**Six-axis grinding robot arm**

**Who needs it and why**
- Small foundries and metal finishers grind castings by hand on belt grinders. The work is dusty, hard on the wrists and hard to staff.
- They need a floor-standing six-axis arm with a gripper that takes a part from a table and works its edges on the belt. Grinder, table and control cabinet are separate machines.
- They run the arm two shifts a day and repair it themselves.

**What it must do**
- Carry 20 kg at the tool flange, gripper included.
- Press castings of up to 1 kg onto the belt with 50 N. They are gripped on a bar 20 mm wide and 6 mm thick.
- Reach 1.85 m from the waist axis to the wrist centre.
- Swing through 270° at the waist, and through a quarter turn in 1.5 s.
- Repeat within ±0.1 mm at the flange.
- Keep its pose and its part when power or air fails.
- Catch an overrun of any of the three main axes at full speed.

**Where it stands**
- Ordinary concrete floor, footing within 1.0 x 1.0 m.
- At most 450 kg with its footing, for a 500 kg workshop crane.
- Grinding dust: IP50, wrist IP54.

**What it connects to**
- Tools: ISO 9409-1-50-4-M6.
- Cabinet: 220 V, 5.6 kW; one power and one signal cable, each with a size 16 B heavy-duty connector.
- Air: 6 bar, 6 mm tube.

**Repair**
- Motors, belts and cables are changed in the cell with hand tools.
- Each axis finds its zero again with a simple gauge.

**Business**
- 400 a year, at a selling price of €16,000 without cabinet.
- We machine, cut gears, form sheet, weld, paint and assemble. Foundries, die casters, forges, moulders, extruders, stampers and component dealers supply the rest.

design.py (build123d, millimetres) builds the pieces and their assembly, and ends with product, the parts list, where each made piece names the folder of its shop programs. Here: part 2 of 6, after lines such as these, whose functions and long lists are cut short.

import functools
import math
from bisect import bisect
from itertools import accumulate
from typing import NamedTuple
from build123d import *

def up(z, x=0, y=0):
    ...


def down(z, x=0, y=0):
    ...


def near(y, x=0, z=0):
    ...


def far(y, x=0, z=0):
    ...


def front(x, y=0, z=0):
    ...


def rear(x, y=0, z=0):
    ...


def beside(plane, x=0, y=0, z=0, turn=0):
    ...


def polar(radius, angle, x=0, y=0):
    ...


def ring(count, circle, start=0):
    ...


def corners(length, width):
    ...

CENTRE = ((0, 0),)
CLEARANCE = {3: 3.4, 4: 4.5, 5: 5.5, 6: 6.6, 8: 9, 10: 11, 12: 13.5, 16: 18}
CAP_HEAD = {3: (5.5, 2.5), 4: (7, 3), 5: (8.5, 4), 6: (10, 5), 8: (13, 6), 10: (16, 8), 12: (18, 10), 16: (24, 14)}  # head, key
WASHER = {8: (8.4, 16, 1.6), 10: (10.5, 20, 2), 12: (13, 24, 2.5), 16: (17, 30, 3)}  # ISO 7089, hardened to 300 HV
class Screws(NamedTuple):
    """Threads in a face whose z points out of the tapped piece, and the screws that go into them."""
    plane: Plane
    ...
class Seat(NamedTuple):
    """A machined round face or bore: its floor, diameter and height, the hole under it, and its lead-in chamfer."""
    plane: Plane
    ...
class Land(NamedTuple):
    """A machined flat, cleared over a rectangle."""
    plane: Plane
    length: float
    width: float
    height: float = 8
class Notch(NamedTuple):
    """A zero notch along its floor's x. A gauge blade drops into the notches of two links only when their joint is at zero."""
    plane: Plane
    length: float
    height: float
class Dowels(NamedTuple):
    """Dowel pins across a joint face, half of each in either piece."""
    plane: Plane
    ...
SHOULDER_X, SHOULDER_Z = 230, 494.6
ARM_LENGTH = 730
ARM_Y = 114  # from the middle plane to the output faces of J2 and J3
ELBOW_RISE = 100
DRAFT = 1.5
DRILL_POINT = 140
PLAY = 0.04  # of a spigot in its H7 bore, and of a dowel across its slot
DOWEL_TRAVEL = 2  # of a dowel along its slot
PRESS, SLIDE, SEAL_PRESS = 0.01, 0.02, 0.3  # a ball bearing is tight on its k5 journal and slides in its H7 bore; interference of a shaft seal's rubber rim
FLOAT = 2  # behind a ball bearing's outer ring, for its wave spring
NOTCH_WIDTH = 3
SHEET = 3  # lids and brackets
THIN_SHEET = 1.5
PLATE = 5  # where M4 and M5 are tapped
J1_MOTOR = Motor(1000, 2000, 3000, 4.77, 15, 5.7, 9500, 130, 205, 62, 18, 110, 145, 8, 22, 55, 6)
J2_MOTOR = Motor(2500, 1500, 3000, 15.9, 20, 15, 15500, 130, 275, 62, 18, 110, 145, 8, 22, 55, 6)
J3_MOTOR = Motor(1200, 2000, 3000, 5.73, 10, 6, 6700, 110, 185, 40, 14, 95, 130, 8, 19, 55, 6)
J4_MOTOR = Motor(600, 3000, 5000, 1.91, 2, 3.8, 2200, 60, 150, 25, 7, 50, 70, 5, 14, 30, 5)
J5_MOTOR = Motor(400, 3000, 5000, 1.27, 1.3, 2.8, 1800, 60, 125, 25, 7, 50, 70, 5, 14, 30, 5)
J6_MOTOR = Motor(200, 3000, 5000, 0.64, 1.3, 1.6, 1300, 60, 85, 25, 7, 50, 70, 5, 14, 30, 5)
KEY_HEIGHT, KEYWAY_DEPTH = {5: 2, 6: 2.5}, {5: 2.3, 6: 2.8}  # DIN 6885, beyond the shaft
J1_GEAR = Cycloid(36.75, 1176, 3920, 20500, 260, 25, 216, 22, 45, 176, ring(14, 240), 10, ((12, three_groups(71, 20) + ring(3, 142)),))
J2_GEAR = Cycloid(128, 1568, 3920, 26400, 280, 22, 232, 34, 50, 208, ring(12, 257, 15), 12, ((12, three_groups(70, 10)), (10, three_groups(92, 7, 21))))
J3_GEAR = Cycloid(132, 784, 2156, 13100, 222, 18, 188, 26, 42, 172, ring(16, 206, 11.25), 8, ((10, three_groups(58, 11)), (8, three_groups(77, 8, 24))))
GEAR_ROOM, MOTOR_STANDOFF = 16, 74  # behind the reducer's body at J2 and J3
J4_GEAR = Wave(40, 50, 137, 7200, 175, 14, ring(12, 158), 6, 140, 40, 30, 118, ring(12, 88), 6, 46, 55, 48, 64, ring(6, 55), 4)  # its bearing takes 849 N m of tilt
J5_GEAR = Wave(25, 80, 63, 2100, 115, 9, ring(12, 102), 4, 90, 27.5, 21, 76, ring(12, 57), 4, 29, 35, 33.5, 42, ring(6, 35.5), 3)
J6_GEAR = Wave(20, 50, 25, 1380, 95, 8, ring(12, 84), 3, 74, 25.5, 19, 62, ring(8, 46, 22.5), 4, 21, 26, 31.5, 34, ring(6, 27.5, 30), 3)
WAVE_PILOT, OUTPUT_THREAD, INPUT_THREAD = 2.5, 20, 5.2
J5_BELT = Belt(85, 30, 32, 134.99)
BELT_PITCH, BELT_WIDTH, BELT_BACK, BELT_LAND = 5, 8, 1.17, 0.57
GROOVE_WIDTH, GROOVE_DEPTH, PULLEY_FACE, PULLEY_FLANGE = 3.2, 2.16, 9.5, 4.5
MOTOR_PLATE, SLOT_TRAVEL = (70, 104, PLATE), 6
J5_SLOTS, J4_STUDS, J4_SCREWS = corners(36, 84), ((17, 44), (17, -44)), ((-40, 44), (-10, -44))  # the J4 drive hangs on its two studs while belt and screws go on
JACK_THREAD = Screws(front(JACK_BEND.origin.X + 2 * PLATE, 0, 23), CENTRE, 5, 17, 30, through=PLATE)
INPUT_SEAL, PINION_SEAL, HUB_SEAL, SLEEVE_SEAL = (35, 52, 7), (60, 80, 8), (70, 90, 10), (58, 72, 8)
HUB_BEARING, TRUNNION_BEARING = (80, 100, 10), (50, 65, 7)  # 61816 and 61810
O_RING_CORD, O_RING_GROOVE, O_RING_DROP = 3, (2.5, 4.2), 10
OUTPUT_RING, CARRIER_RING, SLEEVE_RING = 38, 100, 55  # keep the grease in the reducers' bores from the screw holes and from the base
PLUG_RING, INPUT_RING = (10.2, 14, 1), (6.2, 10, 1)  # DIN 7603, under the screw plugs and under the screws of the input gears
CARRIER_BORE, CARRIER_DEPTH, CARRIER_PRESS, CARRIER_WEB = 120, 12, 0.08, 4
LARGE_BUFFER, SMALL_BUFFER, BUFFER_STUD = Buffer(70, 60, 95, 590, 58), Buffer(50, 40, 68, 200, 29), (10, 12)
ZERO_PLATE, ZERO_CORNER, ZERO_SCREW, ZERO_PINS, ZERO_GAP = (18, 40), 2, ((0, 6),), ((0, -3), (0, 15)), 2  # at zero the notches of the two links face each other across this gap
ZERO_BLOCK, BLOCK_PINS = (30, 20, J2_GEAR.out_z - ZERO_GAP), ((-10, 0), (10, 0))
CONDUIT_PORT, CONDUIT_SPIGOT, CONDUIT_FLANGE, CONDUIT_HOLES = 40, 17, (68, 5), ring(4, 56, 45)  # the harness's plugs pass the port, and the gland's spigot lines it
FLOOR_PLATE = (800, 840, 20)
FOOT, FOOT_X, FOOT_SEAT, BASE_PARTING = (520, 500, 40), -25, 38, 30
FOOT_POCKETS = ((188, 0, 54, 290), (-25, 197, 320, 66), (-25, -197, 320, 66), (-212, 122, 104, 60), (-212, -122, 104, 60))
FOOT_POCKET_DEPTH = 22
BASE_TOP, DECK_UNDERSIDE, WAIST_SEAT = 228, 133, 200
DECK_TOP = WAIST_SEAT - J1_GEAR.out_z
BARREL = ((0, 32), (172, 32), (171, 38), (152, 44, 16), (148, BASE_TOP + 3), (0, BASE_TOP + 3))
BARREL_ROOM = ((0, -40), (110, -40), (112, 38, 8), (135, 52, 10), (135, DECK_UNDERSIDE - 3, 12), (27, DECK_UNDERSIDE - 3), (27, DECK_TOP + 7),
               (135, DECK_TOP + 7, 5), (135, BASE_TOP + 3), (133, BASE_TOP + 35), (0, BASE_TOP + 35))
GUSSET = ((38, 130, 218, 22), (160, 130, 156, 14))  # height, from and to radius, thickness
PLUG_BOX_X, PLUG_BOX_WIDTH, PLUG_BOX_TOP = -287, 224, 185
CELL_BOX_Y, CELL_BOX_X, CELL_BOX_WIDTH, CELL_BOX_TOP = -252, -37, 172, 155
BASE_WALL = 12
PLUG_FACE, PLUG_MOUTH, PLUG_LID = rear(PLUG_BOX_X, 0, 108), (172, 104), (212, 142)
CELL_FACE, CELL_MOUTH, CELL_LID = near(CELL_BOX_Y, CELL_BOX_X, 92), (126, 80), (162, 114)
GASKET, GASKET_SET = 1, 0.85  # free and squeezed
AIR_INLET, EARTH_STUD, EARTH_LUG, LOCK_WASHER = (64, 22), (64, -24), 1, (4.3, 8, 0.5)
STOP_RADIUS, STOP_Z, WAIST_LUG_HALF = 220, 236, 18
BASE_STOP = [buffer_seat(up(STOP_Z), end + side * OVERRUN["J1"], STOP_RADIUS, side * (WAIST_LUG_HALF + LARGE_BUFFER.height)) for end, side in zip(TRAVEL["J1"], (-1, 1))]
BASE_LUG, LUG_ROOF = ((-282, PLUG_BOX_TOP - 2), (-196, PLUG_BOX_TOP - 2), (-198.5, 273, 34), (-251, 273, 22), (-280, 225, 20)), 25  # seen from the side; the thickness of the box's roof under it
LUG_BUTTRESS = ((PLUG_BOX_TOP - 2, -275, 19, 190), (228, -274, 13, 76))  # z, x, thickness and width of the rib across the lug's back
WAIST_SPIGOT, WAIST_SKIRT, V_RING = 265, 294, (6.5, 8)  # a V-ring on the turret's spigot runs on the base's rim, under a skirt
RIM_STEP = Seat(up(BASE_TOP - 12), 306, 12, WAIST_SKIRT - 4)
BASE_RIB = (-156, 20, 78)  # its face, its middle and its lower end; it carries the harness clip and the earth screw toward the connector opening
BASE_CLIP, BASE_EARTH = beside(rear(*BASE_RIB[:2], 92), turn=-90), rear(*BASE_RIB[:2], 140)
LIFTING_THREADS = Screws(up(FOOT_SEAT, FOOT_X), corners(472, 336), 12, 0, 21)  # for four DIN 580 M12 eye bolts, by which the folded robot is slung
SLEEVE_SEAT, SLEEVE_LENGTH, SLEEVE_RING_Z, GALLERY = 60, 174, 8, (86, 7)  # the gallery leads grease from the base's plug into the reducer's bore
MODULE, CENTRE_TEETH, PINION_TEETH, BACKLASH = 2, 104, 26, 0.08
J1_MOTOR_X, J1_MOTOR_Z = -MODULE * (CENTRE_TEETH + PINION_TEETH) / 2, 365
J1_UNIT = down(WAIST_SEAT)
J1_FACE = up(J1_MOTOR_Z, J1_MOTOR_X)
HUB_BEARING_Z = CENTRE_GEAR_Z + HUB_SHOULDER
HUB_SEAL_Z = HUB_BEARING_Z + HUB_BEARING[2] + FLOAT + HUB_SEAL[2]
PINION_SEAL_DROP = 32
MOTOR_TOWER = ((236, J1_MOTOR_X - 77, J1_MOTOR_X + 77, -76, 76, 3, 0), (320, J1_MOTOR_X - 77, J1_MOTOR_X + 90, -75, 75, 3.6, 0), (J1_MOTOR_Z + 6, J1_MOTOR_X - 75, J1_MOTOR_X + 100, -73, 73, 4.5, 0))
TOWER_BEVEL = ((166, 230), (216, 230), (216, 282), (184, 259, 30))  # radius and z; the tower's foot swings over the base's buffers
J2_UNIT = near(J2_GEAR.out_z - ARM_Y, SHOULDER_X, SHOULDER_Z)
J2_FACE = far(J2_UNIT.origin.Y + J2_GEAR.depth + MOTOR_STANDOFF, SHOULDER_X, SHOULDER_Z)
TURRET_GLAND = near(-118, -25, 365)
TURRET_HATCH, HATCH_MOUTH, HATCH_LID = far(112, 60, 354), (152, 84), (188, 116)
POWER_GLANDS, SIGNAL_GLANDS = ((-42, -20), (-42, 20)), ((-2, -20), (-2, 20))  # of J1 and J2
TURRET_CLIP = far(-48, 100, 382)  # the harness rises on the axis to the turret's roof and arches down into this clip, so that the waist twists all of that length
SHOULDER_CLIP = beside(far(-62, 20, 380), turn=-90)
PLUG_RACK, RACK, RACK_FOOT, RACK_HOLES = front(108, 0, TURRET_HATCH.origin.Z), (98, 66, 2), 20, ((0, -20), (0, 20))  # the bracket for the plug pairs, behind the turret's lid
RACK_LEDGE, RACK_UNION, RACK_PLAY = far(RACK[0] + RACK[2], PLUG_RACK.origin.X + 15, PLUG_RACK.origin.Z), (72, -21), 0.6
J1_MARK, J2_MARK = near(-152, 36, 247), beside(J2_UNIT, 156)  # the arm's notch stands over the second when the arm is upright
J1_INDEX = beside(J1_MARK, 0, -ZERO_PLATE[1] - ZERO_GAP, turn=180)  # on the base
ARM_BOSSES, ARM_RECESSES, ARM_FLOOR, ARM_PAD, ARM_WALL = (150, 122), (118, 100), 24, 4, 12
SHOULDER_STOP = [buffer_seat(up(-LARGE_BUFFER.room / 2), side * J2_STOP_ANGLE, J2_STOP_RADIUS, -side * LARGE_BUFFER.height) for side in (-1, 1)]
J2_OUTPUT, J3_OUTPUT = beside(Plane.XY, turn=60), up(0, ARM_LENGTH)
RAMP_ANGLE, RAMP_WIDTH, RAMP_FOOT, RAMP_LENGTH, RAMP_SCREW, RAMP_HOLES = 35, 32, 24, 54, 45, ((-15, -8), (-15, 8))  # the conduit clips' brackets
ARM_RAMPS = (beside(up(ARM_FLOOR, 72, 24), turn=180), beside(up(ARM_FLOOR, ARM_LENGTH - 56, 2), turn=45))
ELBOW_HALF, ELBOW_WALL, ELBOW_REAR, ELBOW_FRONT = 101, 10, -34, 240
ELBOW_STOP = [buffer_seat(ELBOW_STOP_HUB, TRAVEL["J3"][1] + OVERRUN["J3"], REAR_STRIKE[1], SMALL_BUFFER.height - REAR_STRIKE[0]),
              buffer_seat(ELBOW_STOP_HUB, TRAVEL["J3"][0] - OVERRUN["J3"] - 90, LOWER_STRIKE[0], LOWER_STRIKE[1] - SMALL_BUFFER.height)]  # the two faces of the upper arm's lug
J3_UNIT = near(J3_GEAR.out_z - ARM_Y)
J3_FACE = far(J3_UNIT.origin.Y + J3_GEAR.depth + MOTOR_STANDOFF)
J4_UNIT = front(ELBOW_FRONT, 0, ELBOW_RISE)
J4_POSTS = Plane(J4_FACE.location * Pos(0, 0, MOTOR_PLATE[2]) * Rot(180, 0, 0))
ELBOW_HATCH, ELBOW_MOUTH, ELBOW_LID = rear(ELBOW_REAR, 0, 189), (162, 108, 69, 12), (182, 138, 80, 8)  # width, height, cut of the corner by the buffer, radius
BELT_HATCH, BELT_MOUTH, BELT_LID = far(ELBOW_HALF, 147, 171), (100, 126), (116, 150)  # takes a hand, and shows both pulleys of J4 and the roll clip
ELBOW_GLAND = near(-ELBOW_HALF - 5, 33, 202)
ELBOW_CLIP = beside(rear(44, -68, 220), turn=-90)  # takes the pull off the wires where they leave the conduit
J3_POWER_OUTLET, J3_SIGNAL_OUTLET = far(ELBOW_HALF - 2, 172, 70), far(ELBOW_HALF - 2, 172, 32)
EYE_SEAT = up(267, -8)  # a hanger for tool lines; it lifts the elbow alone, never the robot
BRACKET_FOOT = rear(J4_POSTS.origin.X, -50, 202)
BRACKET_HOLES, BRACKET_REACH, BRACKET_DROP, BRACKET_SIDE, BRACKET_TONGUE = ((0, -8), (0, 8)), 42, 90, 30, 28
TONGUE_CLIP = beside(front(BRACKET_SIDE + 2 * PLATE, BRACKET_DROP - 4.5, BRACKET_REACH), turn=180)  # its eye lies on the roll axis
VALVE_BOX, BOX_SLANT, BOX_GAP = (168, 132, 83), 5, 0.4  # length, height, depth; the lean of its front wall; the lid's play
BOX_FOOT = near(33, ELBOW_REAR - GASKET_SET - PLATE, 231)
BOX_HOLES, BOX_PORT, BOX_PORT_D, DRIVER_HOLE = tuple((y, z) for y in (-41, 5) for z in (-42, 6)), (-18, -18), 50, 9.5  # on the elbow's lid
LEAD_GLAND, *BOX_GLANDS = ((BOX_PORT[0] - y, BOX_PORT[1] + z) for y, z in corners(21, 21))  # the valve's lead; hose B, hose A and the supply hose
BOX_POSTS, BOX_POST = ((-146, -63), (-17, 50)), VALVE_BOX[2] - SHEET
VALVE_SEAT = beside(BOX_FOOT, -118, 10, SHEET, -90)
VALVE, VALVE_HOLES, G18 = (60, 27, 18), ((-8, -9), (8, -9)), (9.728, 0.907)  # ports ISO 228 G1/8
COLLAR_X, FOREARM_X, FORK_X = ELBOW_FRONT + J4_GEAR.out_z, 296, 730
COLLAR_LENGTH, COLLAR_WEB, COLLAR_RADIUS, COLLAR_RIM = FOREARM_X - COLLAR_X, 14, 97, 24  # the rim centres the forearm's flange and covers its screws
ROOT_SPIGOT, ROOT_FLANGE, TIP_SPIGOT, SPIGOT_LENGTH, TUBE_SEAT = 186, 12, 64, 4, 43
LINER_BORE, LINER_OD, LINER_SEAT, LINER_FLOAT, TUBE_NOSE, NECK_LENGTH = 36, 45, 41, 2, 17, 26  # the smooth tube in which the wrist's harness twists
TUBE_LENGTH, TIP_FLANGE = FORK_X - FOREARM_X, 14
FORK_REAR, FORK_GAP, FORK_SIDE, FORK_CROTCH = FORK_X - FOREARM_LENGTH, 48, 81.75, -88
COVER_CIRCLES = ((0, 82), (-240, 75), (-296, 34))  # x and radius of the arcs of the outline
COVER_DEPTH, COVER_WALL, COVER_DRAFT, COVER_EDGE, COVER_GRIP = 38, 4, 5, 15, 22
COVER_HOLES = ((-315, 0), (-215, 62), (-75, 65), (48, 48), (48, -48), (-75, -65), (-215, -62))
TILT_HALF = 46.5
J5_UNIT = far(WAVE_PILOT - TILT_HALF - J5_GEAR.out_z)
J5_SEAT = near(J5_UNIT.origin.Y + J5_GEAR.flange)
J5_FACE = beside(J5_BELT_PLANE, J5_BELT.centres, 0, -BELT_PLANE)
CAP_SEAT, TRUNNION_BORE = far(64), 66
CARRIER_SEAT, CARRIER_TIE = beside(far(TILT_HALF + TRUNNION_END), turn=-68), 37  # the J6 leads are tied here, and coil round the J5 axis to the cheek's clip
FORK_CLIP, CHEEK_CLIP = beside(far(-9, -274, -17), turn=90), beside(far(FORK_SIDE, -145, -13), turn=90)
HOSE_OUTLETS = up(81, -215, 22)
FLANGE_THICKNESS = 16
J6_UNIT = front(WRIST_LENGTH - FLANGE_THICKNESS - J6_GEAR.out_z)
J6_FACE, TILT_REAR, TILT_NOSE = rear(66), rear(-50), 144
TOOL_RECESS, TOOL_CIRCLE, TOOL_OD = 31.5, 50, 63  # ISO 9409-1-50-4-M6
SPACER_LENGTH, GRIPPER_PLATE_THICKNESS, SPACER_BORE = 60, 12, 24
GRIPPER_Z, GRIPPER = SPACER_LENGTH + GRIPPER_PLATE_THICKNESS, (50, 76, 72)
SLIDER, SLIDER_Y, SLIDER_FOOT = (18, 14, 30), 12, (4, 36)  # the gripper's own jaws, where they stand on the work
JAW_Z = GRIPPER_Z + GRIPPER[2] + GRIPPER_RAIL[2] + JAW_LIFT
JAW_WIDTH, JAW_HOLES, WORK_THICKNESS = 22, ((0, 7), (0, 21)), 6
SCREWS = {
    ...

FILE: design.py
    "Elbow gland screw": Screws(ELBOW_GLAND, CONDUIT_HOLES, 4, CONDUIT_FLANGE[1], 12),
    "J1 index screw": Screws(J1_INDEX, ZERO_SCREW, 4, SHEET, 10),
    "J1 mark screw": Screws(J1_MARK, ZERO_SCREW, 4, SHEET, 10),
    "J2 mark screw": Screws(J2_MARK, CENTRE, 4, 30, 40),
    "J2 inner screw": Screws(J2_OUTPUT, J2_GEAR.outputs[0][1], 12, ARM_FLOOR + WASHER[12][2], 45),
    "J2 outer screw": Screws(J2_OUTPUT, J2_GEAR.outputs[1][1], 10, ARM_FLOOR + WASHER[10][2], 40),
    "J3 inner screw": Screws(J3_OUTPUT, J3_GEAR.outputs[0][1], 10, ARM_FLOOR + WASHER[10][2], 40),
    "J3 outer screw": Screws(J3_OUTPUT, J3_GEAR.outputs[1][1], 8, ARM_FLOOR + WASHER[8][2], 40),
    "Clip bracket screw": Screws(up(ARM_FLOOR), tuple(tuple(beside(ramp, *hole).origin)[:2] for ramp in ARM_RAMPS for hole in RAMP_HOLES), 5, SHEET, 12),
    "J3 case screw": Screws(J3_UNIT, J3_GEAR.spots, J3_GEAR.screw, J3_GEAR.flange, 35),
    "J3 motor screw": Screws(J3_FACE, J3_MOTOR.spots, 8, J3_MOTOR.flange, 30),
    "J3 input screw": Screws(J3_UNIT.offset(J3_MOTOR.reach - J3_GEAR.depth - MOTOR_STANDOFF), CENTRE, 6, 18 + INPUT_RING[2], 30),
    "J4 case screw": Screws(J4_UNIT, J4_GEAR.spots, J4_GEAR.screw, J4_GEAR.flange, 30),
    "J4 pulley screw": Screws(rear(ELBOW_FRONT - J4_GEAR.in_z, 0, ELBOW_RISE), J4_GEAR.in_spots, J4_GEAR.in_screw, 11.5, 16),
    "J4 motor screw": Screws(J4_POSTS.offset(MOTOR_PLATE[2]), J4_MOTOR.spots, 5, J4_MOTOR.flange, 12, through=MOTOR_PLATE[2]),
    "J4 plate screw": Screws(J4_POSTS, J4_SCREWS, 5, MOTOR_PLATE[2], 16),
    "Jack screw": JACK_THREAD._replace(plane=Plane(J4_POSTS.location * JACK_THREAD.plane.location)),
    "Belt lid screw": Screws(BELT_HATCH, corners(88, 138) + ((0, 69), (0, -69)), 4, GASKET_SET + SHEET, 12, through=ELBOW_WALL + 1),
    "Bracket screw": Screws(BRACKET_FOOT, BRACKET_HOLES, 5, PLATE, 16),
    "Elbow lid screw": Screws(ELBOW_HATCH, ((80, 61.5), (-4, 61.5), (-83, -56), (83, -56)), 5, GASKET_SET + PLATE, 12),
    "Valve box screw": Screws(ELBOW_HATCH.offset(GASKET_SET + PLATE), BOX_HOLES, 4, SHEET, 8, through=PLATE),
    "Box post screw": Screws(Plane(BOX_FOOT.offset(SHEET).location * Rot(180, 0, 0)), tuple((x, -y) for x, y in BOX_POSTS), 4, SHEET, 10),
    "Box lid screw": Screws(BOX_FOOT.offset(VALVE_BOX[2]), BOX_POSTS, 4, THIN_SHEET, 8),
    "Valve screw": Screws(VALVE_SEAT, VALVE_HOLES, 3, VALVE[2], 22, through=SHEET),
    "Collar screw": Screws(front(COLLAR_X), J4_GEAR.out_spots, J4_GEAR.out_screw, COLLAR_WEB, 25),
    "Roll tube screw": Screws(front(COLLAR_X + COLLAR_WEB), ring(3, 57, 15), 4, 5, 12, through=12),
    "Forearm screw": Screws(front(FOREARM_X), ring(8, 174, 22.5), 6, ROOT_FLANGE, 25),
    "Fork screw": Screws(rear(FORK_REAR), ring(8, 85, 22.5), 6, TIP_FLANGE, 25),
    "J5 case screw": Screws(J5_SEAT, J5_GEAR.spots, J5_GEAR.screw, J5_GEAR.flange, 16, through=8),
    "J5 pulley screw": Screws(near(J5_UNIT.origin.Y - J5_GEAR.in_z), J5_GEAR.in_spots, J5_GEAR.in_screw, 11.5, 16),
    "J5 motor screw": Screws(far(-FORK_SIDE, -J5_BELT.centres), J5_MOTOR.spots, 5, J5_MOTOR.flange, 12, through=MOTOR_PLATE[2]),
    "J5 plate screw": Screws(J5_FACE, J5_SLOTS, 5, MOTOR_PLATE[2], 16, through=11),
    "Bearing cap screw": Screws(CAP_SEAT, ring(6, 102, 30), 4, 6, 12),
    "Near cover screw": Screws(near(-FORK_SIDE), COVER_HOLES, 4, COVER_GRIP + GASKET_SET, 30),
    "Far cover screw": Screws(far(FORK_SIDE), COVER_HOLES, 4, COVER_GRIP + GASKET_SET, 30),
    "J5 output screw": Screws(J5_UNIT.offset(J5_GEAR.out_z), J5_GEAR.out_spots, J5_GEAR.out_screw, 6.5, 12),
    "Trunnion screw": Screws(far(TILT_HALF), ring(6, 77, 30), 4, 5, 12),
    "Carrier screw": Screws(CARRIER_SEAT, (polar(21.9, -35), polar(21.9, 35)), 3, THIN_SHEET, 6),
    "J6 case screw": Screws(J6_UNIT, J6_GEAR.spots, J6_GEAR.screw, J6_GEAR.flange, 16),
    "J6 hub screw": Screws(rear(J6_UNIT.origin.X - J6_GEAR.in_z), J6_GEAR.in_spots, J6_GEAR.in_screw, 15.5, 20),
    "J6 motor screw": Screws(J6_FACE, J6_MOTOR.spots, 5, J6_MOTOR.flange, 16),
    "Tilt lid screw": Screws(TILT_REAR, corners(36, 84), 4, GASKET_SET + SHEET, 10),
    "Tool flange screw": Screws(up(-FLANGE_THICKNESS), J6_GEAR.out_spots, J6_GEAR.out_screw, 10, 16),
    "Spacer screw": Screws(Plane.XY, ring(4, TOOL_CIRCLE, 45), 6, 26, 35, through=FLANGE_THICKNESS),
    "Gripper plate screw": Screws(up(SPACER_LENGTH), corners(72, 42), 6, GRIPPER_PLATE_THICKNESS, 25),
    "Gripper screw": Screws(down(GRIPPER_Z), corners(26, 46), 6, 5, 16),
    "Jaw screw": Screws(far(SLIDER_Y + SLIDER[1], 0, JAW_Z), tuple((x, -z) for x, z in JAW_HOLES), 6, 10, 20),
}
CLIPS = {"Base clip": (BASE_CLIP, 23), "Turret clip": (TURRET_CLIP, 23), "Fork clip": (FORK_CLIP, 15), "Cheek clip": (CHEEK_CLIP, 8), "Shoulder clip": (SHOULDER_CLIP, 18),
         "Elbow clip": (ELBOW_CLIP, 18), "Roll clip": (Plane(BRACKET_FOOT.location * TONGUE_CLIP.location), 15)}  # screw's seat, bore
CONDUIT_BORE, CONDUIT_OD, HOSE, VALVE_LEAD, ENCODER_CABLE, ENCODER_LEAD = 23, 31, 6, 3.6, 4.6, 6  # the encoder leads that lie outside have a thicker jacket
GLAND_TOP, HOSE_GLAND_TOP, CONDUIT_TOP, FITTING_TOP, UNION_TOP = 23, 17, 34, 19, 13
PLUG_TAIL, AIR_ELBOW_MOUTH = front(48, 0, 22), far(FITTING_TOP, 0, 16)


def clip_thread(plane):
    return Screws(plane, CENTRE, 5, 2, 10)


def buffer_thread(seat):
    return Screws(seat, CENTRE, BUFFER_STUD[0], 0, BUFFER_STUD[1])


def grease_port(plane, passage, spots=CENTRE):
    return Screws(plane, spots, 10, PLUG_RING[2], 8, fine=1, passage=passage)  # DIN 908 M10 x 1


def gland_thread(plane, spots, size, wall):
    return Screws(plane, spots, size, 0, 8, through=wall, fine=1.5)  # EN 60423


# Threads of plugs, glands, studs, the eye bolt and the blanking screws for the user's hose clips; the glands in the turret's lid have nuts.
# J1 is filled and drained at the base's plug, under the reducer, and vents at the turret's, over the gears and just under the pinion's seal.
# The well round the J1 reducer is drained and flushed at a plug on its floor.
PORTS = {
    "Base grease plug": grease_port(far(138, 24, DECK_TOP - 9.5), 106),
    "Well plug": grease_port(far(144, -28, DECK_TOP + 10), 22),
    "J1 grease plug": grease_port(far(72, J1_MOTOR_X, J1_MOTOR_Z - PINION_SEAL_DROP - 8), 40),
    "J2 grease plug": grease_port(beside(far(14, SHOULDER_X, SHOULDER_Z), 0, -108), 48),
    "Power gland": gland_thread(TURRET_HATCH.offset(GASKET_SET + SHEET), POWER_GLANDS, 25, SHEET),
    "Signal gland": gland_thread(TURRET_HATCH.offset(GASKET_SET + SHEET), SIGNAL_GLANDS, 20, SHEET),
    "Arm grease plug": grease_port(up(ARM_FLOOR), ARM_FLOOR + 2, ((0, 0), (ARM_LENGTH, 0))),
    "J3 grease plug": grease_port(beside(J3_FACE, 0, 68), 66),
    "Elbow power gland": gland_thread(J3_POWER_OUTLET, CENTRE, 25, ELBOW_WALL),
    "Elbow gland": gland_thread(J3_SIGNAL_OUTLET, CENTRE, 20, ELBOW_WALL),
    "J4 plate stud": Screws(J4_POSTS, J4_STUDS, 5, 18, 30),
    "Eye bolt": Screws(EYE_SEAT, CENTRE, 6, 0, 10, through=11),
    "Elbow blanking screw": Screws(near(2 - ELBOW_HALF, 196, ELBOW_RISE + 18), CENTRE, 5, 0, 6, through=ELBOW_WALL),
    "Collar blanking screw": Screws(near(1 - COLLAR_RADIUS, ELBOW_FRONT + 11), CENTRE, 5, 0, 6, through=7),
    "Box gland": gland_thread(ELBOW_HATCH.offset(GASKET_SET + PLATE), BOX_GLANDS, 12, PLATE),
    "Lead gland": gland_thread(ELBOW_HATCH.offset(GASKET_SET + PLATE), (LEAD_GLAND,), 12, PLATE),
    "Hose gland": gland_thread(HOSE_OUTLETS, ((0, -14), (0, 14)), 12, 12),
}
BASE_DOWELS = Dowels(up(0, FOOT_X), ((-185, 225), (185, -225)), 10, 2 * FLOOR_PLATE[2])
J1_DOWEL, J2_DOWEL, J3_DOWEL = (Dowels(plane, (polar(radius, 60),), 10, 24) for plane, radius in ((down(DECK_TOP), 71), (J2_OUTPUT, 80), (J3_OUTPUT, 66)))
INDEX_DOWELS, MARK_DOWELS, BLOCK_DOWELS = (Dowels(plane, pins, 4, 8) for plane, pins in ((J1_INDEX, ZERO_PINS), (J1_MARK, ZERO_PINS), (J2_MARK, BLOCK_PINS)))
ROOT_DOWEL = Dowels(front(FOREARM_X), ((0, 80),), 6, 16)
TIP_DOWEL = Dowels(rear(FORK_REAR), ((0, -56),), 6, 16)
TOOL_DOWEL = Dowels(Plane.XY, ((TOOL_CIRCLE / 2, 0),), 6, 12)
PLATE_DOWEL = Dowels(up(SPACER_LENGTH), ((42, 0),), 6, 12)
GRIPPER_DOWELS = Dowels(up(GRIPPER_Z), ((0, -30), (0, 30)), 6, 12)


def seen_from(plane, screws):
    """A set of screws in the coordinates of a piece that stands on that plane."""
    return screws._replace(plane=Plane(plane.location.inverse() * screws.plane.location))


COLLAR_THREADS = [seen_from(front(COLLAR_X), screws) for screws in (SCREWS["Forearm screw"], SCREWS["Roll tube screw"], PORTS["Collar blanking screw"])]
COLLAR_SCREW_SEAT = Seat(COLLAR_THREADS[2].plane, 12, 2)
VALVE_THREADS = seen_from(BOX_FOOT, SCREWS["Valve screw"])
MOTOR_THREADS = SCREWS["J4 motor screw"]._replace(plane=up(PLATE))
ELBOW_LID_THREADS = [screws._replace(plane=up(PLATE)) for screws in (SCREWS["Valve box screw"], PORTS["Box gland"], PORTS["Lead gland"])]
CARRIER_THREADS = seen_from(far(TILT_HALF), SCREWS["Carrier screw"])
TONGUE_THREAD = clip_thread(TONGUE_CLIP)._replace(through=PLATE)
PANEL_THREADS = [SCREWS["Socket screw"]._replace(plane=up(PLATE)), Screws(up(PLATE), (EARTH_STUD,), 4, 0, 0, PLATE), Screws(up(PLATE), (AIR_INLET,), 14, 0, 0, PLATE, fine=1)]


def spot_faces(screws, d, height, lift=0):
    return [Seat(beside(screws.plane, x, y, lift), d, height) for x, y in screws.spots]


def stop_faces(seats, buffer, way, beyond=42):
    """The flats beside a lug, whose sides are the buffers' seats; the lug stands up (way = 1) or hangs down, and they run on so far beyond the buffer."""
    return [Land(Plane(beside(seat, (beyond - 16) / 2, 0, 11).origin, seat.x_dir, (0, 0, way)).offset(1 - buffer.room / 2), 16 + buffer.d + beyond, 22, buffer.lug + 1) for seat in seats]


def face_groove(plane, bore):
    """The groove for an O-ring, in a face."""
    depth, width = O_RING_GROOVE
    return Seat(plane.offset(-depth), bore + 2 * O_RING_CORD, depth, bore + 2 * (O_RING_CORD - width))


def drive_seats(joint, gear, unit, motor, face):
    """What a casting needs for a coaxial drive. All but the lead-in of the motor's pilot is cut from the reducer's side."""
    shoulder, through = gear.depth + GEAR_ROOM + CARRIER_DEPTH, gear.depth + MOTOR_STANDOFF + 3.5
    return {f"{joint} reducer face": Seat(unit, gear.od + 28, 4, gear.body - 8),
            f"{joint} reducer bore": Seat(unit.offset(-gear.depth - 1), gear.body, gear.depth + 1, gear.body - 50, 1),
            f"{joint} carrier seat": Seat(unit.offset(-shoulder), CARRIER_BORE, CARRIER_DEPTH, motor.pilot - 8, 0.5),
            f"{joint} motor pilot": Seat(unit.offset(-through), motor.pilot, through - shoulder, motor.pilot - 8),
            f"{joint} motor face": Seat(face, motor.circle + 28, 4, motor.pilot),
            f"{joint} pilot's lead-in": Seat(face.offset(-2), motor.pilot, 2, 0, 1)}


# ---------------------------------------------------------------- what is machined on each casting
BASE_CUTS = {
    "mounting face": Land(down(0, FOOT_X), FOOT[0] + 30, FOOT[1] + 30, 4),
    "deck underside": Seat(down(DECK_UNDERSIDE), 172, 4, 54),
    "sleeve bore": Seat(down(DECK_TOP + 8), SLEEVE_SEAT, DECK_TOP + 8 - DECK_UNDERSIDE, 54, 1),
    "rib seats": [Seat(BASE_CLIP, 32, 4), Seat(BASE_EARTH, 32, 4)],
    "rim": Seat(up(BASE_TOP), 304, 4, 266),
    "carrier seat": Seat(up(DECK_TOP), J1_GEAR.out_d, 7, 54, 1),
    "bolt seats": spot_faces(SCREWS["Foot bolt"], 40, 4, FOOT_SEAT),
    "gallery": Seat(up(DECK_TOP - GALLERY[1]), *GALLERY, 54),
    "plug seat": spot_faces(PORTS["Base grease plug"], 20, 13),
    "drain seat": spot_faces(PORTS["Well plug"], 20, 7),
    "eye seats": spot_faces(LIFTING_THREADS, 32, 4),
    "buffer seats": stop_faces(BASE_STOP, LARGE_BUFFER, 1, 11),
    "connector face": Land(PLUG_FACE.shift_origin((PLUG_BOX_X, 0, 90)), PLUG_BOX_WIDTH + 16, PLUG_BOX_TOP + 20),
    "battery face": Land(CELL_FACE.shift_origin((CELL_BOX_X, CELL_BOX_Y, 75)), CELL_BOX_WIDTH + 16, CELL_BOX_TOP + 20),
    "index seat": Land(J1_INDEX, 44, 50, 6),
}
CARRIER_GROOVE = face_groove(up(DECK_TOP), CARRIER_RING)
TURRET_CUTS = {
    "J1 reducer face": Seat(J1_UNIT, 276, 7, 208),
    "J1 reducer bore": Seat(J1_UNIT.offset(-28), J1_GEAR.body, 28, 208, 1),
    "hub bearing bore": Seat(down(HUB_BEARING_Z + HUB_BEARING[2] + FLOAT), HUB_BEARING[1] + SLIDE, 12 + FLOAT, 78, 1),
    "hub seal bore": Seat(down(HUB_SEAL_Z), HUB_SEAL[1], HUB_SEAL[2], 78, 0.5),
    "J1 motor face": Land(beside(J1_FACE, -11), 156, 170),
    "J1 motor pilot": Seat(J1_FACE.offset(-7), J1_MOTOR.pilot, 7, 72, 1),
    "pinion seal bore": Seat(J1_FACE.offset(-PINION_SEAL_DROP), PINION_SEAL[1], PINION_SEAL_DROP - 7, 72, 1),
    **drive_seats("J2", J2_GEAR, J2_UNIT, J2_MOTOR, J2_FACE),
    "J2 mark seat": Land(J2_MARK, 50, 40, 4),
    "J1 mark seat": Land(beside(J1_MARK, 0, 6), 36, 50, 4),
    "conduit seat": Seat(TURRET_GLAND, CONDUIT_FLANGE[0] + 8, 4, CONDUIT_PORT - 8),
    "conduit port": Seat(TURRET_GLAND.offset(-CONDUIT_SPIGOT - 2), CONDUIT_PORT, CONDUIT_SPIGOT + 2, CONDUIT_PORT - 8, 1),
    "hatch face": Land(beside(TURRET_HATCH, 0, -3), HATCH_LID[0] + 16, HATCH_LID[1] + 10, 4),
    "clip seats": [Seat(TURRET_CLIP, 24, 4), Seat(SHOULDER_CLIP, 24, 4)],
    "ledge": Land(beside(RACK_LEDGE, -5), 34, RACK[1] + 12, 4),
    "J1 plug seat": spot_faces(PORTS["J1 grease plug"], 20, 5),
    "J2 plug seat": spot_faces(PORTS["J2 grease plug"], 20, 14),
}
SKIRT_GROOVE = Seat(down(BASE_TOP + V_RING[1]), WAIST_SKIRT, BASE_TOP + V_RING[1] - WAIST_SEAT, WAIST_SPIGOT)

ARM_CUTS = {
    "J2 pad": Seat(down(-ARM_PAD), J2_GEAR.out_d + 36, 4, J2_GEAR.out_d - 10),
    "J3 pad": Seat(down(-ARM_PAD, ARM_LENGTH), J3_GEAR.out_d + 36, 4, J3_GEAR.out_d - 10),
    "J2 output seat": Seat(down(0), J2_GEAR.out_d, ARM_PAD, 0, 1),
    "J3 output seat": Seat(down(0, ARM_LENGTH), J3_GEAR.out_d, ARM_PAD, 0, 1),
    "buffer seats": stop_faces(SHOULDER_STOP, LARGE_BUFFER, -1) + stop_faces(ELBOW_STOP, SMALL_BUFFER, -1),
    "J2 notch": Notch(beside(down(8, 0, 7 - ARM_BOSSES[0]), turn=90), 16, 9),
    "J3 notch": Notch(down(8, ARM_LENGTH + ARM_BOSSES[1] - 6), 14, 9),
    "J2 recess floor": Seat(up(ARM_FLOOR), 212, 4),
    "J3 recess floor": Seat(up(ARM_FLOOR, ARM_LENGTH), 176, 4),
}
OUTPUT_GROOVES = [face_groove(down(0, x), OUTPUT_RING) for x in (0, ARM_LENGTH)]
ELBOW_CUTS = {
    **drive_seats("J3", J3_GEAR, J3_UNIT, J3_MOTOR, J3_FACE),
    "J3 reducer face": Seat(J3_UNIT, J3_GEAR.od + 14, 40, J3_GEAR.body - 8),
    "conduit seat": Seat(ELBOW_GLAND, CONDUIT_FLANGE[0] + 8, 4, CONDUIT_PORT - 8),
    "conduit port": Seat(ELBOW_GLAND.offset(-CONDUIT_SPIGOT - 2), CONDUIT_PORT, CONDUIT_SPIGOT + 2, CONDUIT_PORT - 8, 1),
    "clip seat": Seat(ELBOW_CLIP, 24, 4),
    "screw seat": spot_faces(PORTS["Elbow blanking screw"], 14, 3),
    "gland seats": spot_faces(PORTS["Elbow power gland"], 40, 3) + spot_faces(PORTS["Elbow gland"], 32, 3),
    "J4 reducer face": Seat(J4_UNIT, 200, 6, J4_GEAR.body - 9),
    "J4 reducer bore": Seat(J4_UNIT.offset(-J4_GEAR.depth - 2), J4_GEAR.body, J4_GEAR.depth + 2, J4_GEAR.body - 9, 1),
    "lid face": Land(beside(ELBOW_HATCH, 0, -7), 2 * ELBOW_HALF + 44, ELBOW_LID[1] + 26),
    "belt lid face": Land(BELT_HATCH, BELT_LID[0] + 10, BELT_LID[1] + 10, 4),
    "jack seat": spot_faces(SCREWS["Jack screw"], 11, 8, JACK_THREAD.grip),
    "J3 notch": Notch(beside(near(8 - ARM_Y, 0, 128), turn=90), 20, 5),
    "J4 notch": Notch(far(COLLAR_RADIUS - 3, ELBOW_FRONT - 5, ELBOW_RISE), 12, 4),
    "motor posts": spot_faces(SCREWS["J4 plate screw"], 20, 4) + spot_faces(PORTS["J4 plate stud"], 20, 4),
    "bracket posts": spot_faces(SCREWS["Bracket screw"], 20, 4),
    "eye seat": Seat(EYE_SEAT, 20, 5),
}
FOREARM_CUTS = {
    "root face": Seat(down(0), 198, 6, 138),
    "tip face": Seat(up(TUBE_LENGTH), 140, 6, 56),
    "tip bore": Seat(up(TUBE_LENGTH - TIP_FLANGE - 3), TIP_SPIGOT, TIP_FLANGE + 3, 56, 0.5),
}
ROOT_PILOT = Seat(down(ROOT_FLANGE + 1), 2 * COLLAR_RADIUS + 20, ROOT_FLANGE + 1, ROOT_SPIGOT - PLAY)
TIP_BACK_FACE = Seat(down(TUBE_LENGTH - TIP_FLANGE), 98, 4, TIP_SPIGOT)
FORK_CUTS = {
    "near face": Land(near(-FORK_SIDE, -132), 450, 186, 4),
    "reducer seat": Seat(J5_SEAT, J5_GEAR.od + 3, 4, 82),
    "J5 bores": Seat(near(CAP_SEAT.origin.Y + 4), J5_GEAR.body, CAP_SEAT.origin.Y + 4 - J5_SEAT.origin.Y, 82, 0.5),
    "far face": Land(far(FORK_SIDE, -132), 450, 186, 4),
    "cap seat": Seat(CAP_SEAT, J5_GEAR.od + 3, 4, 82),
    "clip seat": Seat(FORK_CLIP, 26, 4),
    "spigot end": Seat(rear(FORK_REAR - SPIGOT_LENGTH), 144, 6, 32),
    "liner seat": Seat(rear(FORK_REAR - SPIGOT_LENGTH + NECK_LENGTH + 2), LINER_SEAT, NECK_LENGTH + 2, 32, 1.5),
    "J5 notch": Notch(front(COVER_CIRCLES[0][1] - 2, -FORK_GAP - 7), 16, 5),
    "gland seats": spot_faces(PORTS["Hose gland"], 24, 5),
}
TILT_CUTS = {
    "near face": Seat(near(-TILT_HALF), 96, 4, 38),
    "output seat": Seat(near(WAVE_PILOT - TILT_HALF), J5_GEAR.out_d, WAVE_PILOT, 38, 0.5),
    "far face": Seat(far(TILT_HALF), 96, 4, 58),
    "trunnion bore": Seat(J5_UNIT.offset(J5_GEAR.out_z + SCREWS["J5 output screw"].grip), TRUNNION_BORE, 84, 38, 0.5),
    "nose face": Seat(front(TILT_NOSE), 116, 6, 66),
    "reducer seat": Seat(J6_UNIT, J6_GEAR.od + 2, TILT_NOSE - J6_UNIT.origin.X, 66),
    "reducer bore": Seat(J6_UNIT.offset(-27), J6_GEAR.body, 27, 66, 0.5),
    "motor pilot": Seat(front(J6_FACE.origin.X - 3), J6_MOTOR.pilot, 20, 44),
    "lid face": Land(TILT_REAR, 96, 112, 6),
    "motor seat": Land(J6_FACE, 66, 66, 4),
    "J5 notch": Notch(near(-41, 87), 16, 4),
    "J6 notch": Notch(beside(front(TILT_NOSE - 3, 0, 51), turn=90), 8, 3),
}
FLANGE_NOTCH = Notch(beside(up(3, 0, 35.5), turn=90), 4, 5)


# ---------------------------------------------------------------- sketches and features that the pieces share
def outline(points):
    """A polygon; a third number rounds that corner."""
    with BuildSketch() as sketch:
        Polygon(*[p[:2] for p in points], align=None)
        for x, y, *radius in points:
            if radius:
                fillet(sketch.vertices().sort_by_distance((x, y, 0))[0], radius[0])
    return sketch.sketch


def bevelled(points):
    """The corners of a turned profile, in which a third number chamfers that corner."""
    result = []
    for before, (r, z, *size), after in zip(points[-1:] + points[:-1], points, points[1:] + points[:1]):
        for u, v, *_ in (before, after) if size else ():
            share = size[0] / math.hypot(u - r, v - z)
            result.append((r + (u - r) * share, z + (v - z) * share))
        if not size:
            result.append((r, z))
    return result


def oblong(length, width, radius):
    with BuildSketch() as sketch:
        RectangleRounded(length, width, radius)
    return sketch.sketch


def spin(profile, plane=Plane.XY, mode=Mode.ADD):
    """Revolves a profile of radii and heights about the plane's normal."""
    revolve(plane.location * Plane.XZ.location * outline(profile), Axis(plane.origin, plane.z_dir), mode=mode)


def prism(sketch, plane, height, mode=Mode.ADD):
    extrude(plane.location * sketch, height, dir=plane.z_dir, mode=mode)


def rods(plane, spots, d, start, end, mode=Mode.ADD):
    """Cylinders square to a plane, between two heights."""
    with Locations(*[plane.location * Pos(x, y, (start + end) / 2) for x, y in spots]):
        Cylinder(d / 2, abs(end - start), mode=mode)


def holes(plane, spots, d, start, end):
    rods(plane, spots, d, start, end, Mode.SUBTRACT)


def hexagon(flats, start, end, mode=Mode.ADD):
    with BuildSketch() as sketch:
        RegularPolygon(flats / 2, 6, major_radius=False)
    prism(sketch.sketch, up(start), end - start, mode)


def drafted(sketch, plane, above, below=0, edge=0, draft=DRAFT):
    """A cast block that is widest on its plane, with draft to either side and rounded edges."""
    with BuildPart() as block:
        for height, side in ((above, 1), (below, -1)):
            if height:
                half = extrude(sketch, height, taper=draft, mode=Mode.PRIVATE).solid()
                half = half.fillet(edge, half.faces().sort_by(Axis.Z)[-1].edges()) if edge else half
                add(half if side > 0 else half.mirror(Plane.XY))
    return plane.location * block.part


def boss(plane, d, height, stock=3):
    """A round cast boss with draft, under a face that is machined afterwards."""
    spin(((0, -height), (d / 2 + (height + stock) * math.tan(math.radians(DRAFT)), -height), (d / 2, stock), (0, stock)), plane)


def hollow(plane, d, depth, corner=5):
    """A round cast pocket with draft, over its floor."""
    spin(((0, 0), (d / 2, 0, corner), (d / 2 + depth * math.tan(math.radians(2)), depth), (0, depth)), plane, Mode.SUBTRACT)


def machine(cuts):
    for entry in cuts.values():
        for cut in entry if isinstance(entry, list) else [entry]:
            if isinstance(cut, Land):
                prism(oblong(cut.length, cut.width, 10), cut.plane, cut.height, Mode.SUBTRACT)
            elif isinstance(cut, Notch):
                with BuildSketch() as slot:
                    SlotCenterToCenter(cut.length, NOTCH_WIDTH)
                prism(slot.sketch, cut.plane, cut.height, Mode.SUBTRACT)
            else:
                r, top = cut.d / 2, cut.height
                mouth = ((r, top - cut.lead), (r + cut.lead + 0.2, top + 0.2), (0, top + 0.2)) if cut.lead else ((r, top), (0, top))
                spin(((0, 0), (r, 0), *mouth), cut.plane, Mode.SUBTRACT)


def ring_groove(plane, inner, outer, start, end):
    spin(((inner / 2, start), (outer / 2, start), (outer / 2, end), (inner / 2, end)), plane, Mode.SUBTRACT)


def ring_cut(seat):
    ring_groove(seat.plane, seat.hole, seat.d, 0, seat.height)


def lug_outline(seats, buffer, more=0):
    """A cast lug between two buffers' seats, with stock on both; it may run on outward as a buttress."""
    r = buffer.d / 2 + 2
    first, second = ([(*tuple(beside(seat, x, 0, z).origin)[:2], 4) for x, z in ((-r, 4), (r + more, 4), (r + more, -22))] for seat in seats)
    points = first + second[::-1]
    anticlockwise = sum(a[0] * b[1] - a[1] * b[0] for a, b in zip(points, points[1:] + points[:1])) > 0
    return outline(points if anticlockwise else points[::-1])


def hatch_outline(width, height, cut, radius):
    """The elbow's rear opening or its lid, whose lower near corner leaves room for the buffer."""
    u, v = width / 2, height / 2
    return outline([(x, y, radius) for x, y in ((u, -v), (u, v), (cut - u, v), (-u, v - cut), (-u, -v))])


def tap(*sets):
    """Tapped holes: the thread at its major diameter, and the tap drill's hole under it."""
    for screws in sets:
        r, core = screws.size / 2, (screws.size - screws.pitch) / 2
        with BuildPart(mode=Mode.PRIVATE) as hole:
            spin(((0, 0), (r, 0), (r, -screws.depth), (core, -screws.depth), (core, -screws.drilled), (0, -screws.drilled - core / math.tan(math.radians(DRILL_POINT / 2)))))
        add([screws.plane.location * Pos(x, y) * hole.part for x, y in screws.spots], mode=Mode.SUBTRACT)


def clear(screws, plane=None, sink=0):
    """Clearance holes for a set of screws, and counterbores that far above the heads' seat."""
    holes(plane or screws.plane, screws.spots, CLEARANCE[screws.size], 0, screws.grip)
    if sink:
        holes(plane or screws.plane, screws.spots, counterbore(screws), screws.grip, screws.grip + sink)


def counterbore(screws):
    return math.ceil(CAP_HEAD[screws.size][0] + 0.5)


def ream(dowels, plane=None):
    holes(plane or dowels.plane, dowels.spots, dowels.d, -dowels.depth, dowels.depth)


def slot_place(dowels, plane=None):
    """The middle of the last dowel's slot, whose x lies in line with the first dowel, or with the spigot if there is only one."""
    (u, v), (x, y) = (CENTRE + dowels.spots)[-2:]
    return beside(plane or dowels.plane, x, y, turn=math.degrees(math.atan2(y - v, x - u)))


def slot_for(dowels, plane=None):
    """The piece that is set over the dowels: a spigot or the first dowel's hole centres it, and the slot for the last only keeps it from turning."""
    if dowels.spots[:-1]:
        ream(dowels._replace(spots=dowels.spots[:-1]), plane)
    with BuildSketch() as slot:
        SlotCenterToCenter(DOWEL_TRAVEL, dowels.d + PLAY)
    prism(slot.sketch, slot_place(dowels, plane).offset(-dowels.depth), 2 * dowels.depth, Mode.SUBTRACT)


def keyway(motor, start, end):
    with Locations((0, 0, start)):
        Box(motor.shaft / 2 + KEYWAY_DEPTH[motor.key], motor.key, end - start, align=(Align.MIN, Align.CENTER, Align.MIN), mode=Mode.SUBTRACT)


def tooth_gaps(teeth, start, end):
    """Cuts involute teeth of 20 degrees, one of them on +x."""
    pitch, pressure = MODULE * teeth / 2, math.radians(20)
    base, root, tip = pitch * math.cos(pressure), pitch - 1.25 * MODULE, pitch + MODULE + 0.3

    def flank(radius, side):
        roll = math.acos(min(base / radius, 1))
        half = math.pi / (2 * teeth) + BACKLASH / (2 * pitch) - (math.tan(pressure) - pressure) + math.tan(roll) - roll
        return polar(radius, side * math.degrees(half))

    foot = max(base, root + 0.2)
    with BuildSketch() as gap:
        with BuildLine():
            for side in (1, -1):
                Line(flank(root, side), flank(foot, side))
                ThreePointArc(flank(foot, side), flank(pitch, side), flank(tip, side))
            Line(flank(root, 1), flank(root, -1))
            Line(flank(tip, 1), flank(tip, -1))
        make_face()
    cutter = extrude(Pos(0, 0, start) * gap.sketch, end - start, dir=(0, 0, 1), mode=Mode.PRIVATE)
    add([Rot(0, 0, 360 * (k + 0.5) / teeth) * cutter for k in range(teeth)], mode=Mode.SUBTRACT)


def pitch_radius(teeth):
    return teeth * BELT_PITCH / (2 * math.pi)


def belt_grooves(teeth, start, end):
    with BuildSketch() as grooves:
        with PolarLocations(pitch_radius(teeth) - BELT_LAND, teeth):
            SlotOverall(2 * GROOVE_DEPTH, GROOVE_WIDTH)
    prism(grooves.sketch, up(start), end - start, Mode.SUBTRACT)


def section(x, y0, y1, z0, z1, n, mid, slope):
    """The outline across X at x: y0 to y1 wide at the parting height mid, z0 to z1 high. n: 2 an ellipse, 6 nearly square. Both halves lean in by the draft."""
    y, half, edges = (y0 + y1) / 2, (y1 - y0) / 2, []
    for high in (z1 - mid, z0 - mid):
        lean = min(slope * abs(high), 0.6 * half)
        turns = [k * math.pi / 400 for k in range(401)]
        rise = [abs(math.sin(t)) ** (2 / n) if 0 < k < 400 else 0 for k, t in enumerate(turns)]
        fine = [(x, y + (half - lean * r) * math.copysign(abs(math.cos(t)) ** (2 / n), math.cos(t)), mid + high * r) for t, r in zip(turns, rise)]
        run = [0, *accumulate(map(math.dist, fine, fine[1:]))]
        spots = [(bisect(run, s := run[-1] * k / 12) - 1, s) for k in range(1, 12)]
        between = [Vector(fine[i]) + (Vector(fine[i + 1]) - Vector(fine[i])) * ((s - run[i]) / (run[i + 1] - run[i])) for i, s in spots]
        ways = [Vector(0, -lean, way * high).normalized() * (run[-1] / 12) for way in (1, -1)]
        edges.append(Edge.make_spline([Vector(fine[0]), *between, Vector(fine[-1])], ways, parameters=list(range(13)), scale=False))
    return Wire(edges)


def closing(row, depth, how):
    """Rows that close an end over depth: as a "dome", or "flat" with an edge of that radius."""
    x, y0, y1, z0, z1, n, mid = row
    y, rows = (y0 + y1) / 2, []
    for f in (0.12, 0.2, 0.3, 0.4, 0.5, 0.6, 0.7, 0.8, 0.87, 0.93, 0.97, 0.99, 1):
        k, edge = (f, 0) if how == "dome" else (1, abs(depth) * (1 - f))
        rows.append((x + depth * (1 - math.sqrt(1 - f * f)), y + (y0 - y) * k + edge, y + (y1 - y) * k - edge, mid + (z0 - mid) * k + edge, mid + (z1 - mid) * k - edge, n, mid))
    return rows


def even(rows, count=22):
    """Rows at even steps, on curves that pass through the given ones and never overshoot them."""
    steps = [math.hypot(b[0] - a[0], max(abs(v - u) for u, v in zip(a[1:5], b[1:5]))) for a, b in zip(rows, rows[1:])]
    rates = [[(v - u) / h for u, v in zip(a, b)] for a, b, h in zip(rows, rows[1:], steps)]
    slopes = [rates[0], *([2 * p * q / (p + q) if p * q > 0 else 0 for p, q in zip(a, b)] for a, b in zip(rates, rates[1:])), rates[-1]]
    result = []
    for i in range(count):
        s, k = i * sum(steps) / (count - 1), 0
        while k < len(steps) - 1 and s > steps[k]:
            s, k = s - steps[k], k + 1
        t, h = s / steps[k], steps[k]
        result.append([(1 + 2 * t) * (1 - t) ** 2 * a + t * (1 - t) ** 2 * h * p + t * t * (3 - 2 * t) * b + t * t * (t - 1) * h * q
                       for a, b, p, q in zip(rows[k], rows[k + 1], slopes[k], slopes[k + 1])])
    return result


def sculpted(rows, at, wall=0, start=None, end=None):
    """A smooth cast body lofted along X through rows (x, y0, y1, z0, z1, n, mid); with a wall, the room inside it."""
    if wall:
        pairs = [(rows[max(k - 1, 0)], rows[min(k + 1, len(rows) - 1)]) for k in range(len(rows))]
        rows = [(r[0], *(r[i] + wall * math.hypot(1, (b[i] - a[i]) / (b[0] - a[0])) * (1 if i % 2 else -1) for i in range(1, 5)), *r[5:]) for r, (a, b) in zip(rows, pairs)]
    for way, how in ((1, start), (-1, end)):
        if how:
            first, *rest = rows[::way]
            rows = (closing((first[0] + way * wall, *first[1:]), way * (how[0] - wall), how[1]) + rest)[::way]
    rows = even(rows)
    pairs = [(rows[max(k - 1, 0)], rows[min(k + 1, len(rows) - 1)]) for k in range(len(rows))]
    steep = [min(math.hypot(1, max(abs(b[1] - a[1]), abs(b[2] - a[2])) / (b[0] - a[0])), 4) for a, b in pairs]
    return Solid.make_loft([at * section(*r, math.tan(math.radians(DRAFT)) * s) for r, s in zip(rows, steep)])


UPRIGHT = Plane((0, 0, 0), (0, 0, 1), (0, 1, 0))  # rows rise along z, and the mould parts at y = 0


def drive_room(gear, motor):
    """The cored way from a reducer's face to its motor, with a core print at each end."""
    r, floor, back = gear.body / 2 - 3, -gear.depth - GEAR_ROOM, -gear.depth - MOTOR_STANDOFF - 3
    neck = motor.pilot / 2 - 3
    return ((0, 33), (r - 2, 33), (r, 3), (r, 2 - gear.depth), (r - 15, 2 - gear.depth), (r - 15, floor, 4), (neck, floor), (neck, back), (neck - 2, back - 30), (0, back - 30))


# ---------------------------------------------------------------- castings: the blank, its core, and the machined piece
def base_lug():
    with BuildPart() as lug:
        add(drafted(lug_outline(BASE_STOP, LARGE_BUFFER, 28), up(PLUG_BOX_TOP - 2), LARGE_BUFFER.room))
        prism(outline(BASE_LUG), near(PLUG_BOX_WIDTH / 2), PLUG_BOX_WIDTH, Mode.INTERSECT)
        loft([up(z, x).location * oblong(thickness, width, 4) for z, x, thickness, width in LUG_BUTTRESS])
    return lug.part


def base_blank():
    with BuildPart() as blank:
        add(drafted(oblong(*FOOT[:2], 30), up(BASE_PARTING, FOOT_X), FOOT[2] - BASE_PARTING, BASE_PARTING + 3, 4))
        spin(BARREL)
        add(drafted(oblong(200, PLUG_BOX_WIDTH, 12), up(BASE_PARTING, PLUG_BOX_X + 94.5), PLUG_BOX_TOP - BASE_PARTING, BASE_PARTING + 3, 7, 1.2))
        add(drafted(oblong(CELL_BOX_WIDTH, 180, 12), up(BASE_PARTING, CELL_BOX_X, CELL_BOX_Y + 85), CELL_BOX_TOP - BASE_PARTING, BASE_PARTING + 3, 7, 1.2))
        for angle in (-45, 0, 45, 90, 125):
            loft([Rot(0, 0, angle) * Pos((inner + outer) / 2, 0, z) * oblong(outer - inner, thickness, 6) for z, inner, outer, thickness in GUSSET])
        add(base_lug())
        add(drafted(oblong(36, 32, 8), up(FOOT_SEAT, J1_INDEX.origin.X, J1_INDEX.origin.Y + 8.5), RIM_STEP.plane.origin.Z - 2 - FOOT_SEAT))
        for x, y, length, width in FOOT_POCKETS:
            add(drafted(oblong(length, width, 16), up(-4, x, y), FOOT_POCKET_DEPTH + 4, edge=6, draft=3), mode=Mode.SUBTRACT)
    return blank.part


def base_core():
    with BuildPart() as core:
        add(drafted(oblong(210, PLUG_BOX_WIDTH - 2 * BASE_WALL, 12), up(FOOT[2], PLUG_BOX_X + 105 + 14), PLUG_BOX_TOP - BASE_WALL - FOOT[2], edge=6, draft=1.2))
        add(drafted(oblong(CELL_BOX_WIDTH - 2 * BASE_WALL, 90, 12), up(FOOT[2], CELL_BOX_X, CELL_BOX_Y + 45 + 14), CELL_BOX_TOP - BASE_WALL - FOOT[2], edge=6, draft=1.2))
        holes(Plane.XY, CENTRE, 296, DECK_UNDERSIDE - 18, BASE_TOP)
        prism(oblong(160, PLUG_BOX_WIDTH, 8), up(PLUG_BOX_TOP - LUG_ROOF, -STOP_RADIUS), LUG_ROOF, Mode.SUBTRACT)
        spin(BARREL_ROOM)
        prism(oblong(26, 22, 4), up(BASE_RIB[2], BASE_RIB[0] + 10, BASE_RIB[1]), DECK_TOP + 8 - BASE_RIB[2], Mode.SUBTRACT)
        add(drafted(oblong(150, 130, 20), down(FOOT[2] + 5, -135), FOOT[2] + 40))
        prism(oblong(*PLUG_MOUTH, 12), PLUG_FACE.offset(-30), 45)
        prism(oblong(*CELL_MOUTH, 10), CELL_FACE.offset(-30), 45)
        prism(oblong(60, 50, 15), CELL_FACE.offset(-150), 70)
    return core.part


def make_base():
    with BuildPart() as base:
        add(base_blank())
        add(base_core(), mode=Mode.SUBTRACT)
        machine(BASE_CUTS)
        clear(SCREWS["Foot bolt"])
        clear(SCREWS["J1 carrier screw"])
        tap(*[SCREWS[name] for name in ("Sleeve screw", "Base earth screw", "Connector plate screw", "Battery lid screw", "J1 index screw")], clip_thread(BASE_CLIP))
        tap(PORTS["Base grease plug"], PORTS["Well plug"], LIFTING_THREADS, *map(buffer_thread, BASE_STOP))
        ring_cut(CARRIER_GROOVE)
        ring_cut(RIM_STEP)
        ream(INDEX_DOWELS)
        slot_for(BASE_DOWELS)
        slot_for(J1_DOWEL)
    return base.part


def motor_tower():
    with BuildPart() as tower:
        add(sculpted(MOTOR_TOWER, UPRIGHT, start=(22, "dome")))
        spin(TOWER_BEVEL, mode=Mode.SUBTRACT)
    return tower.part
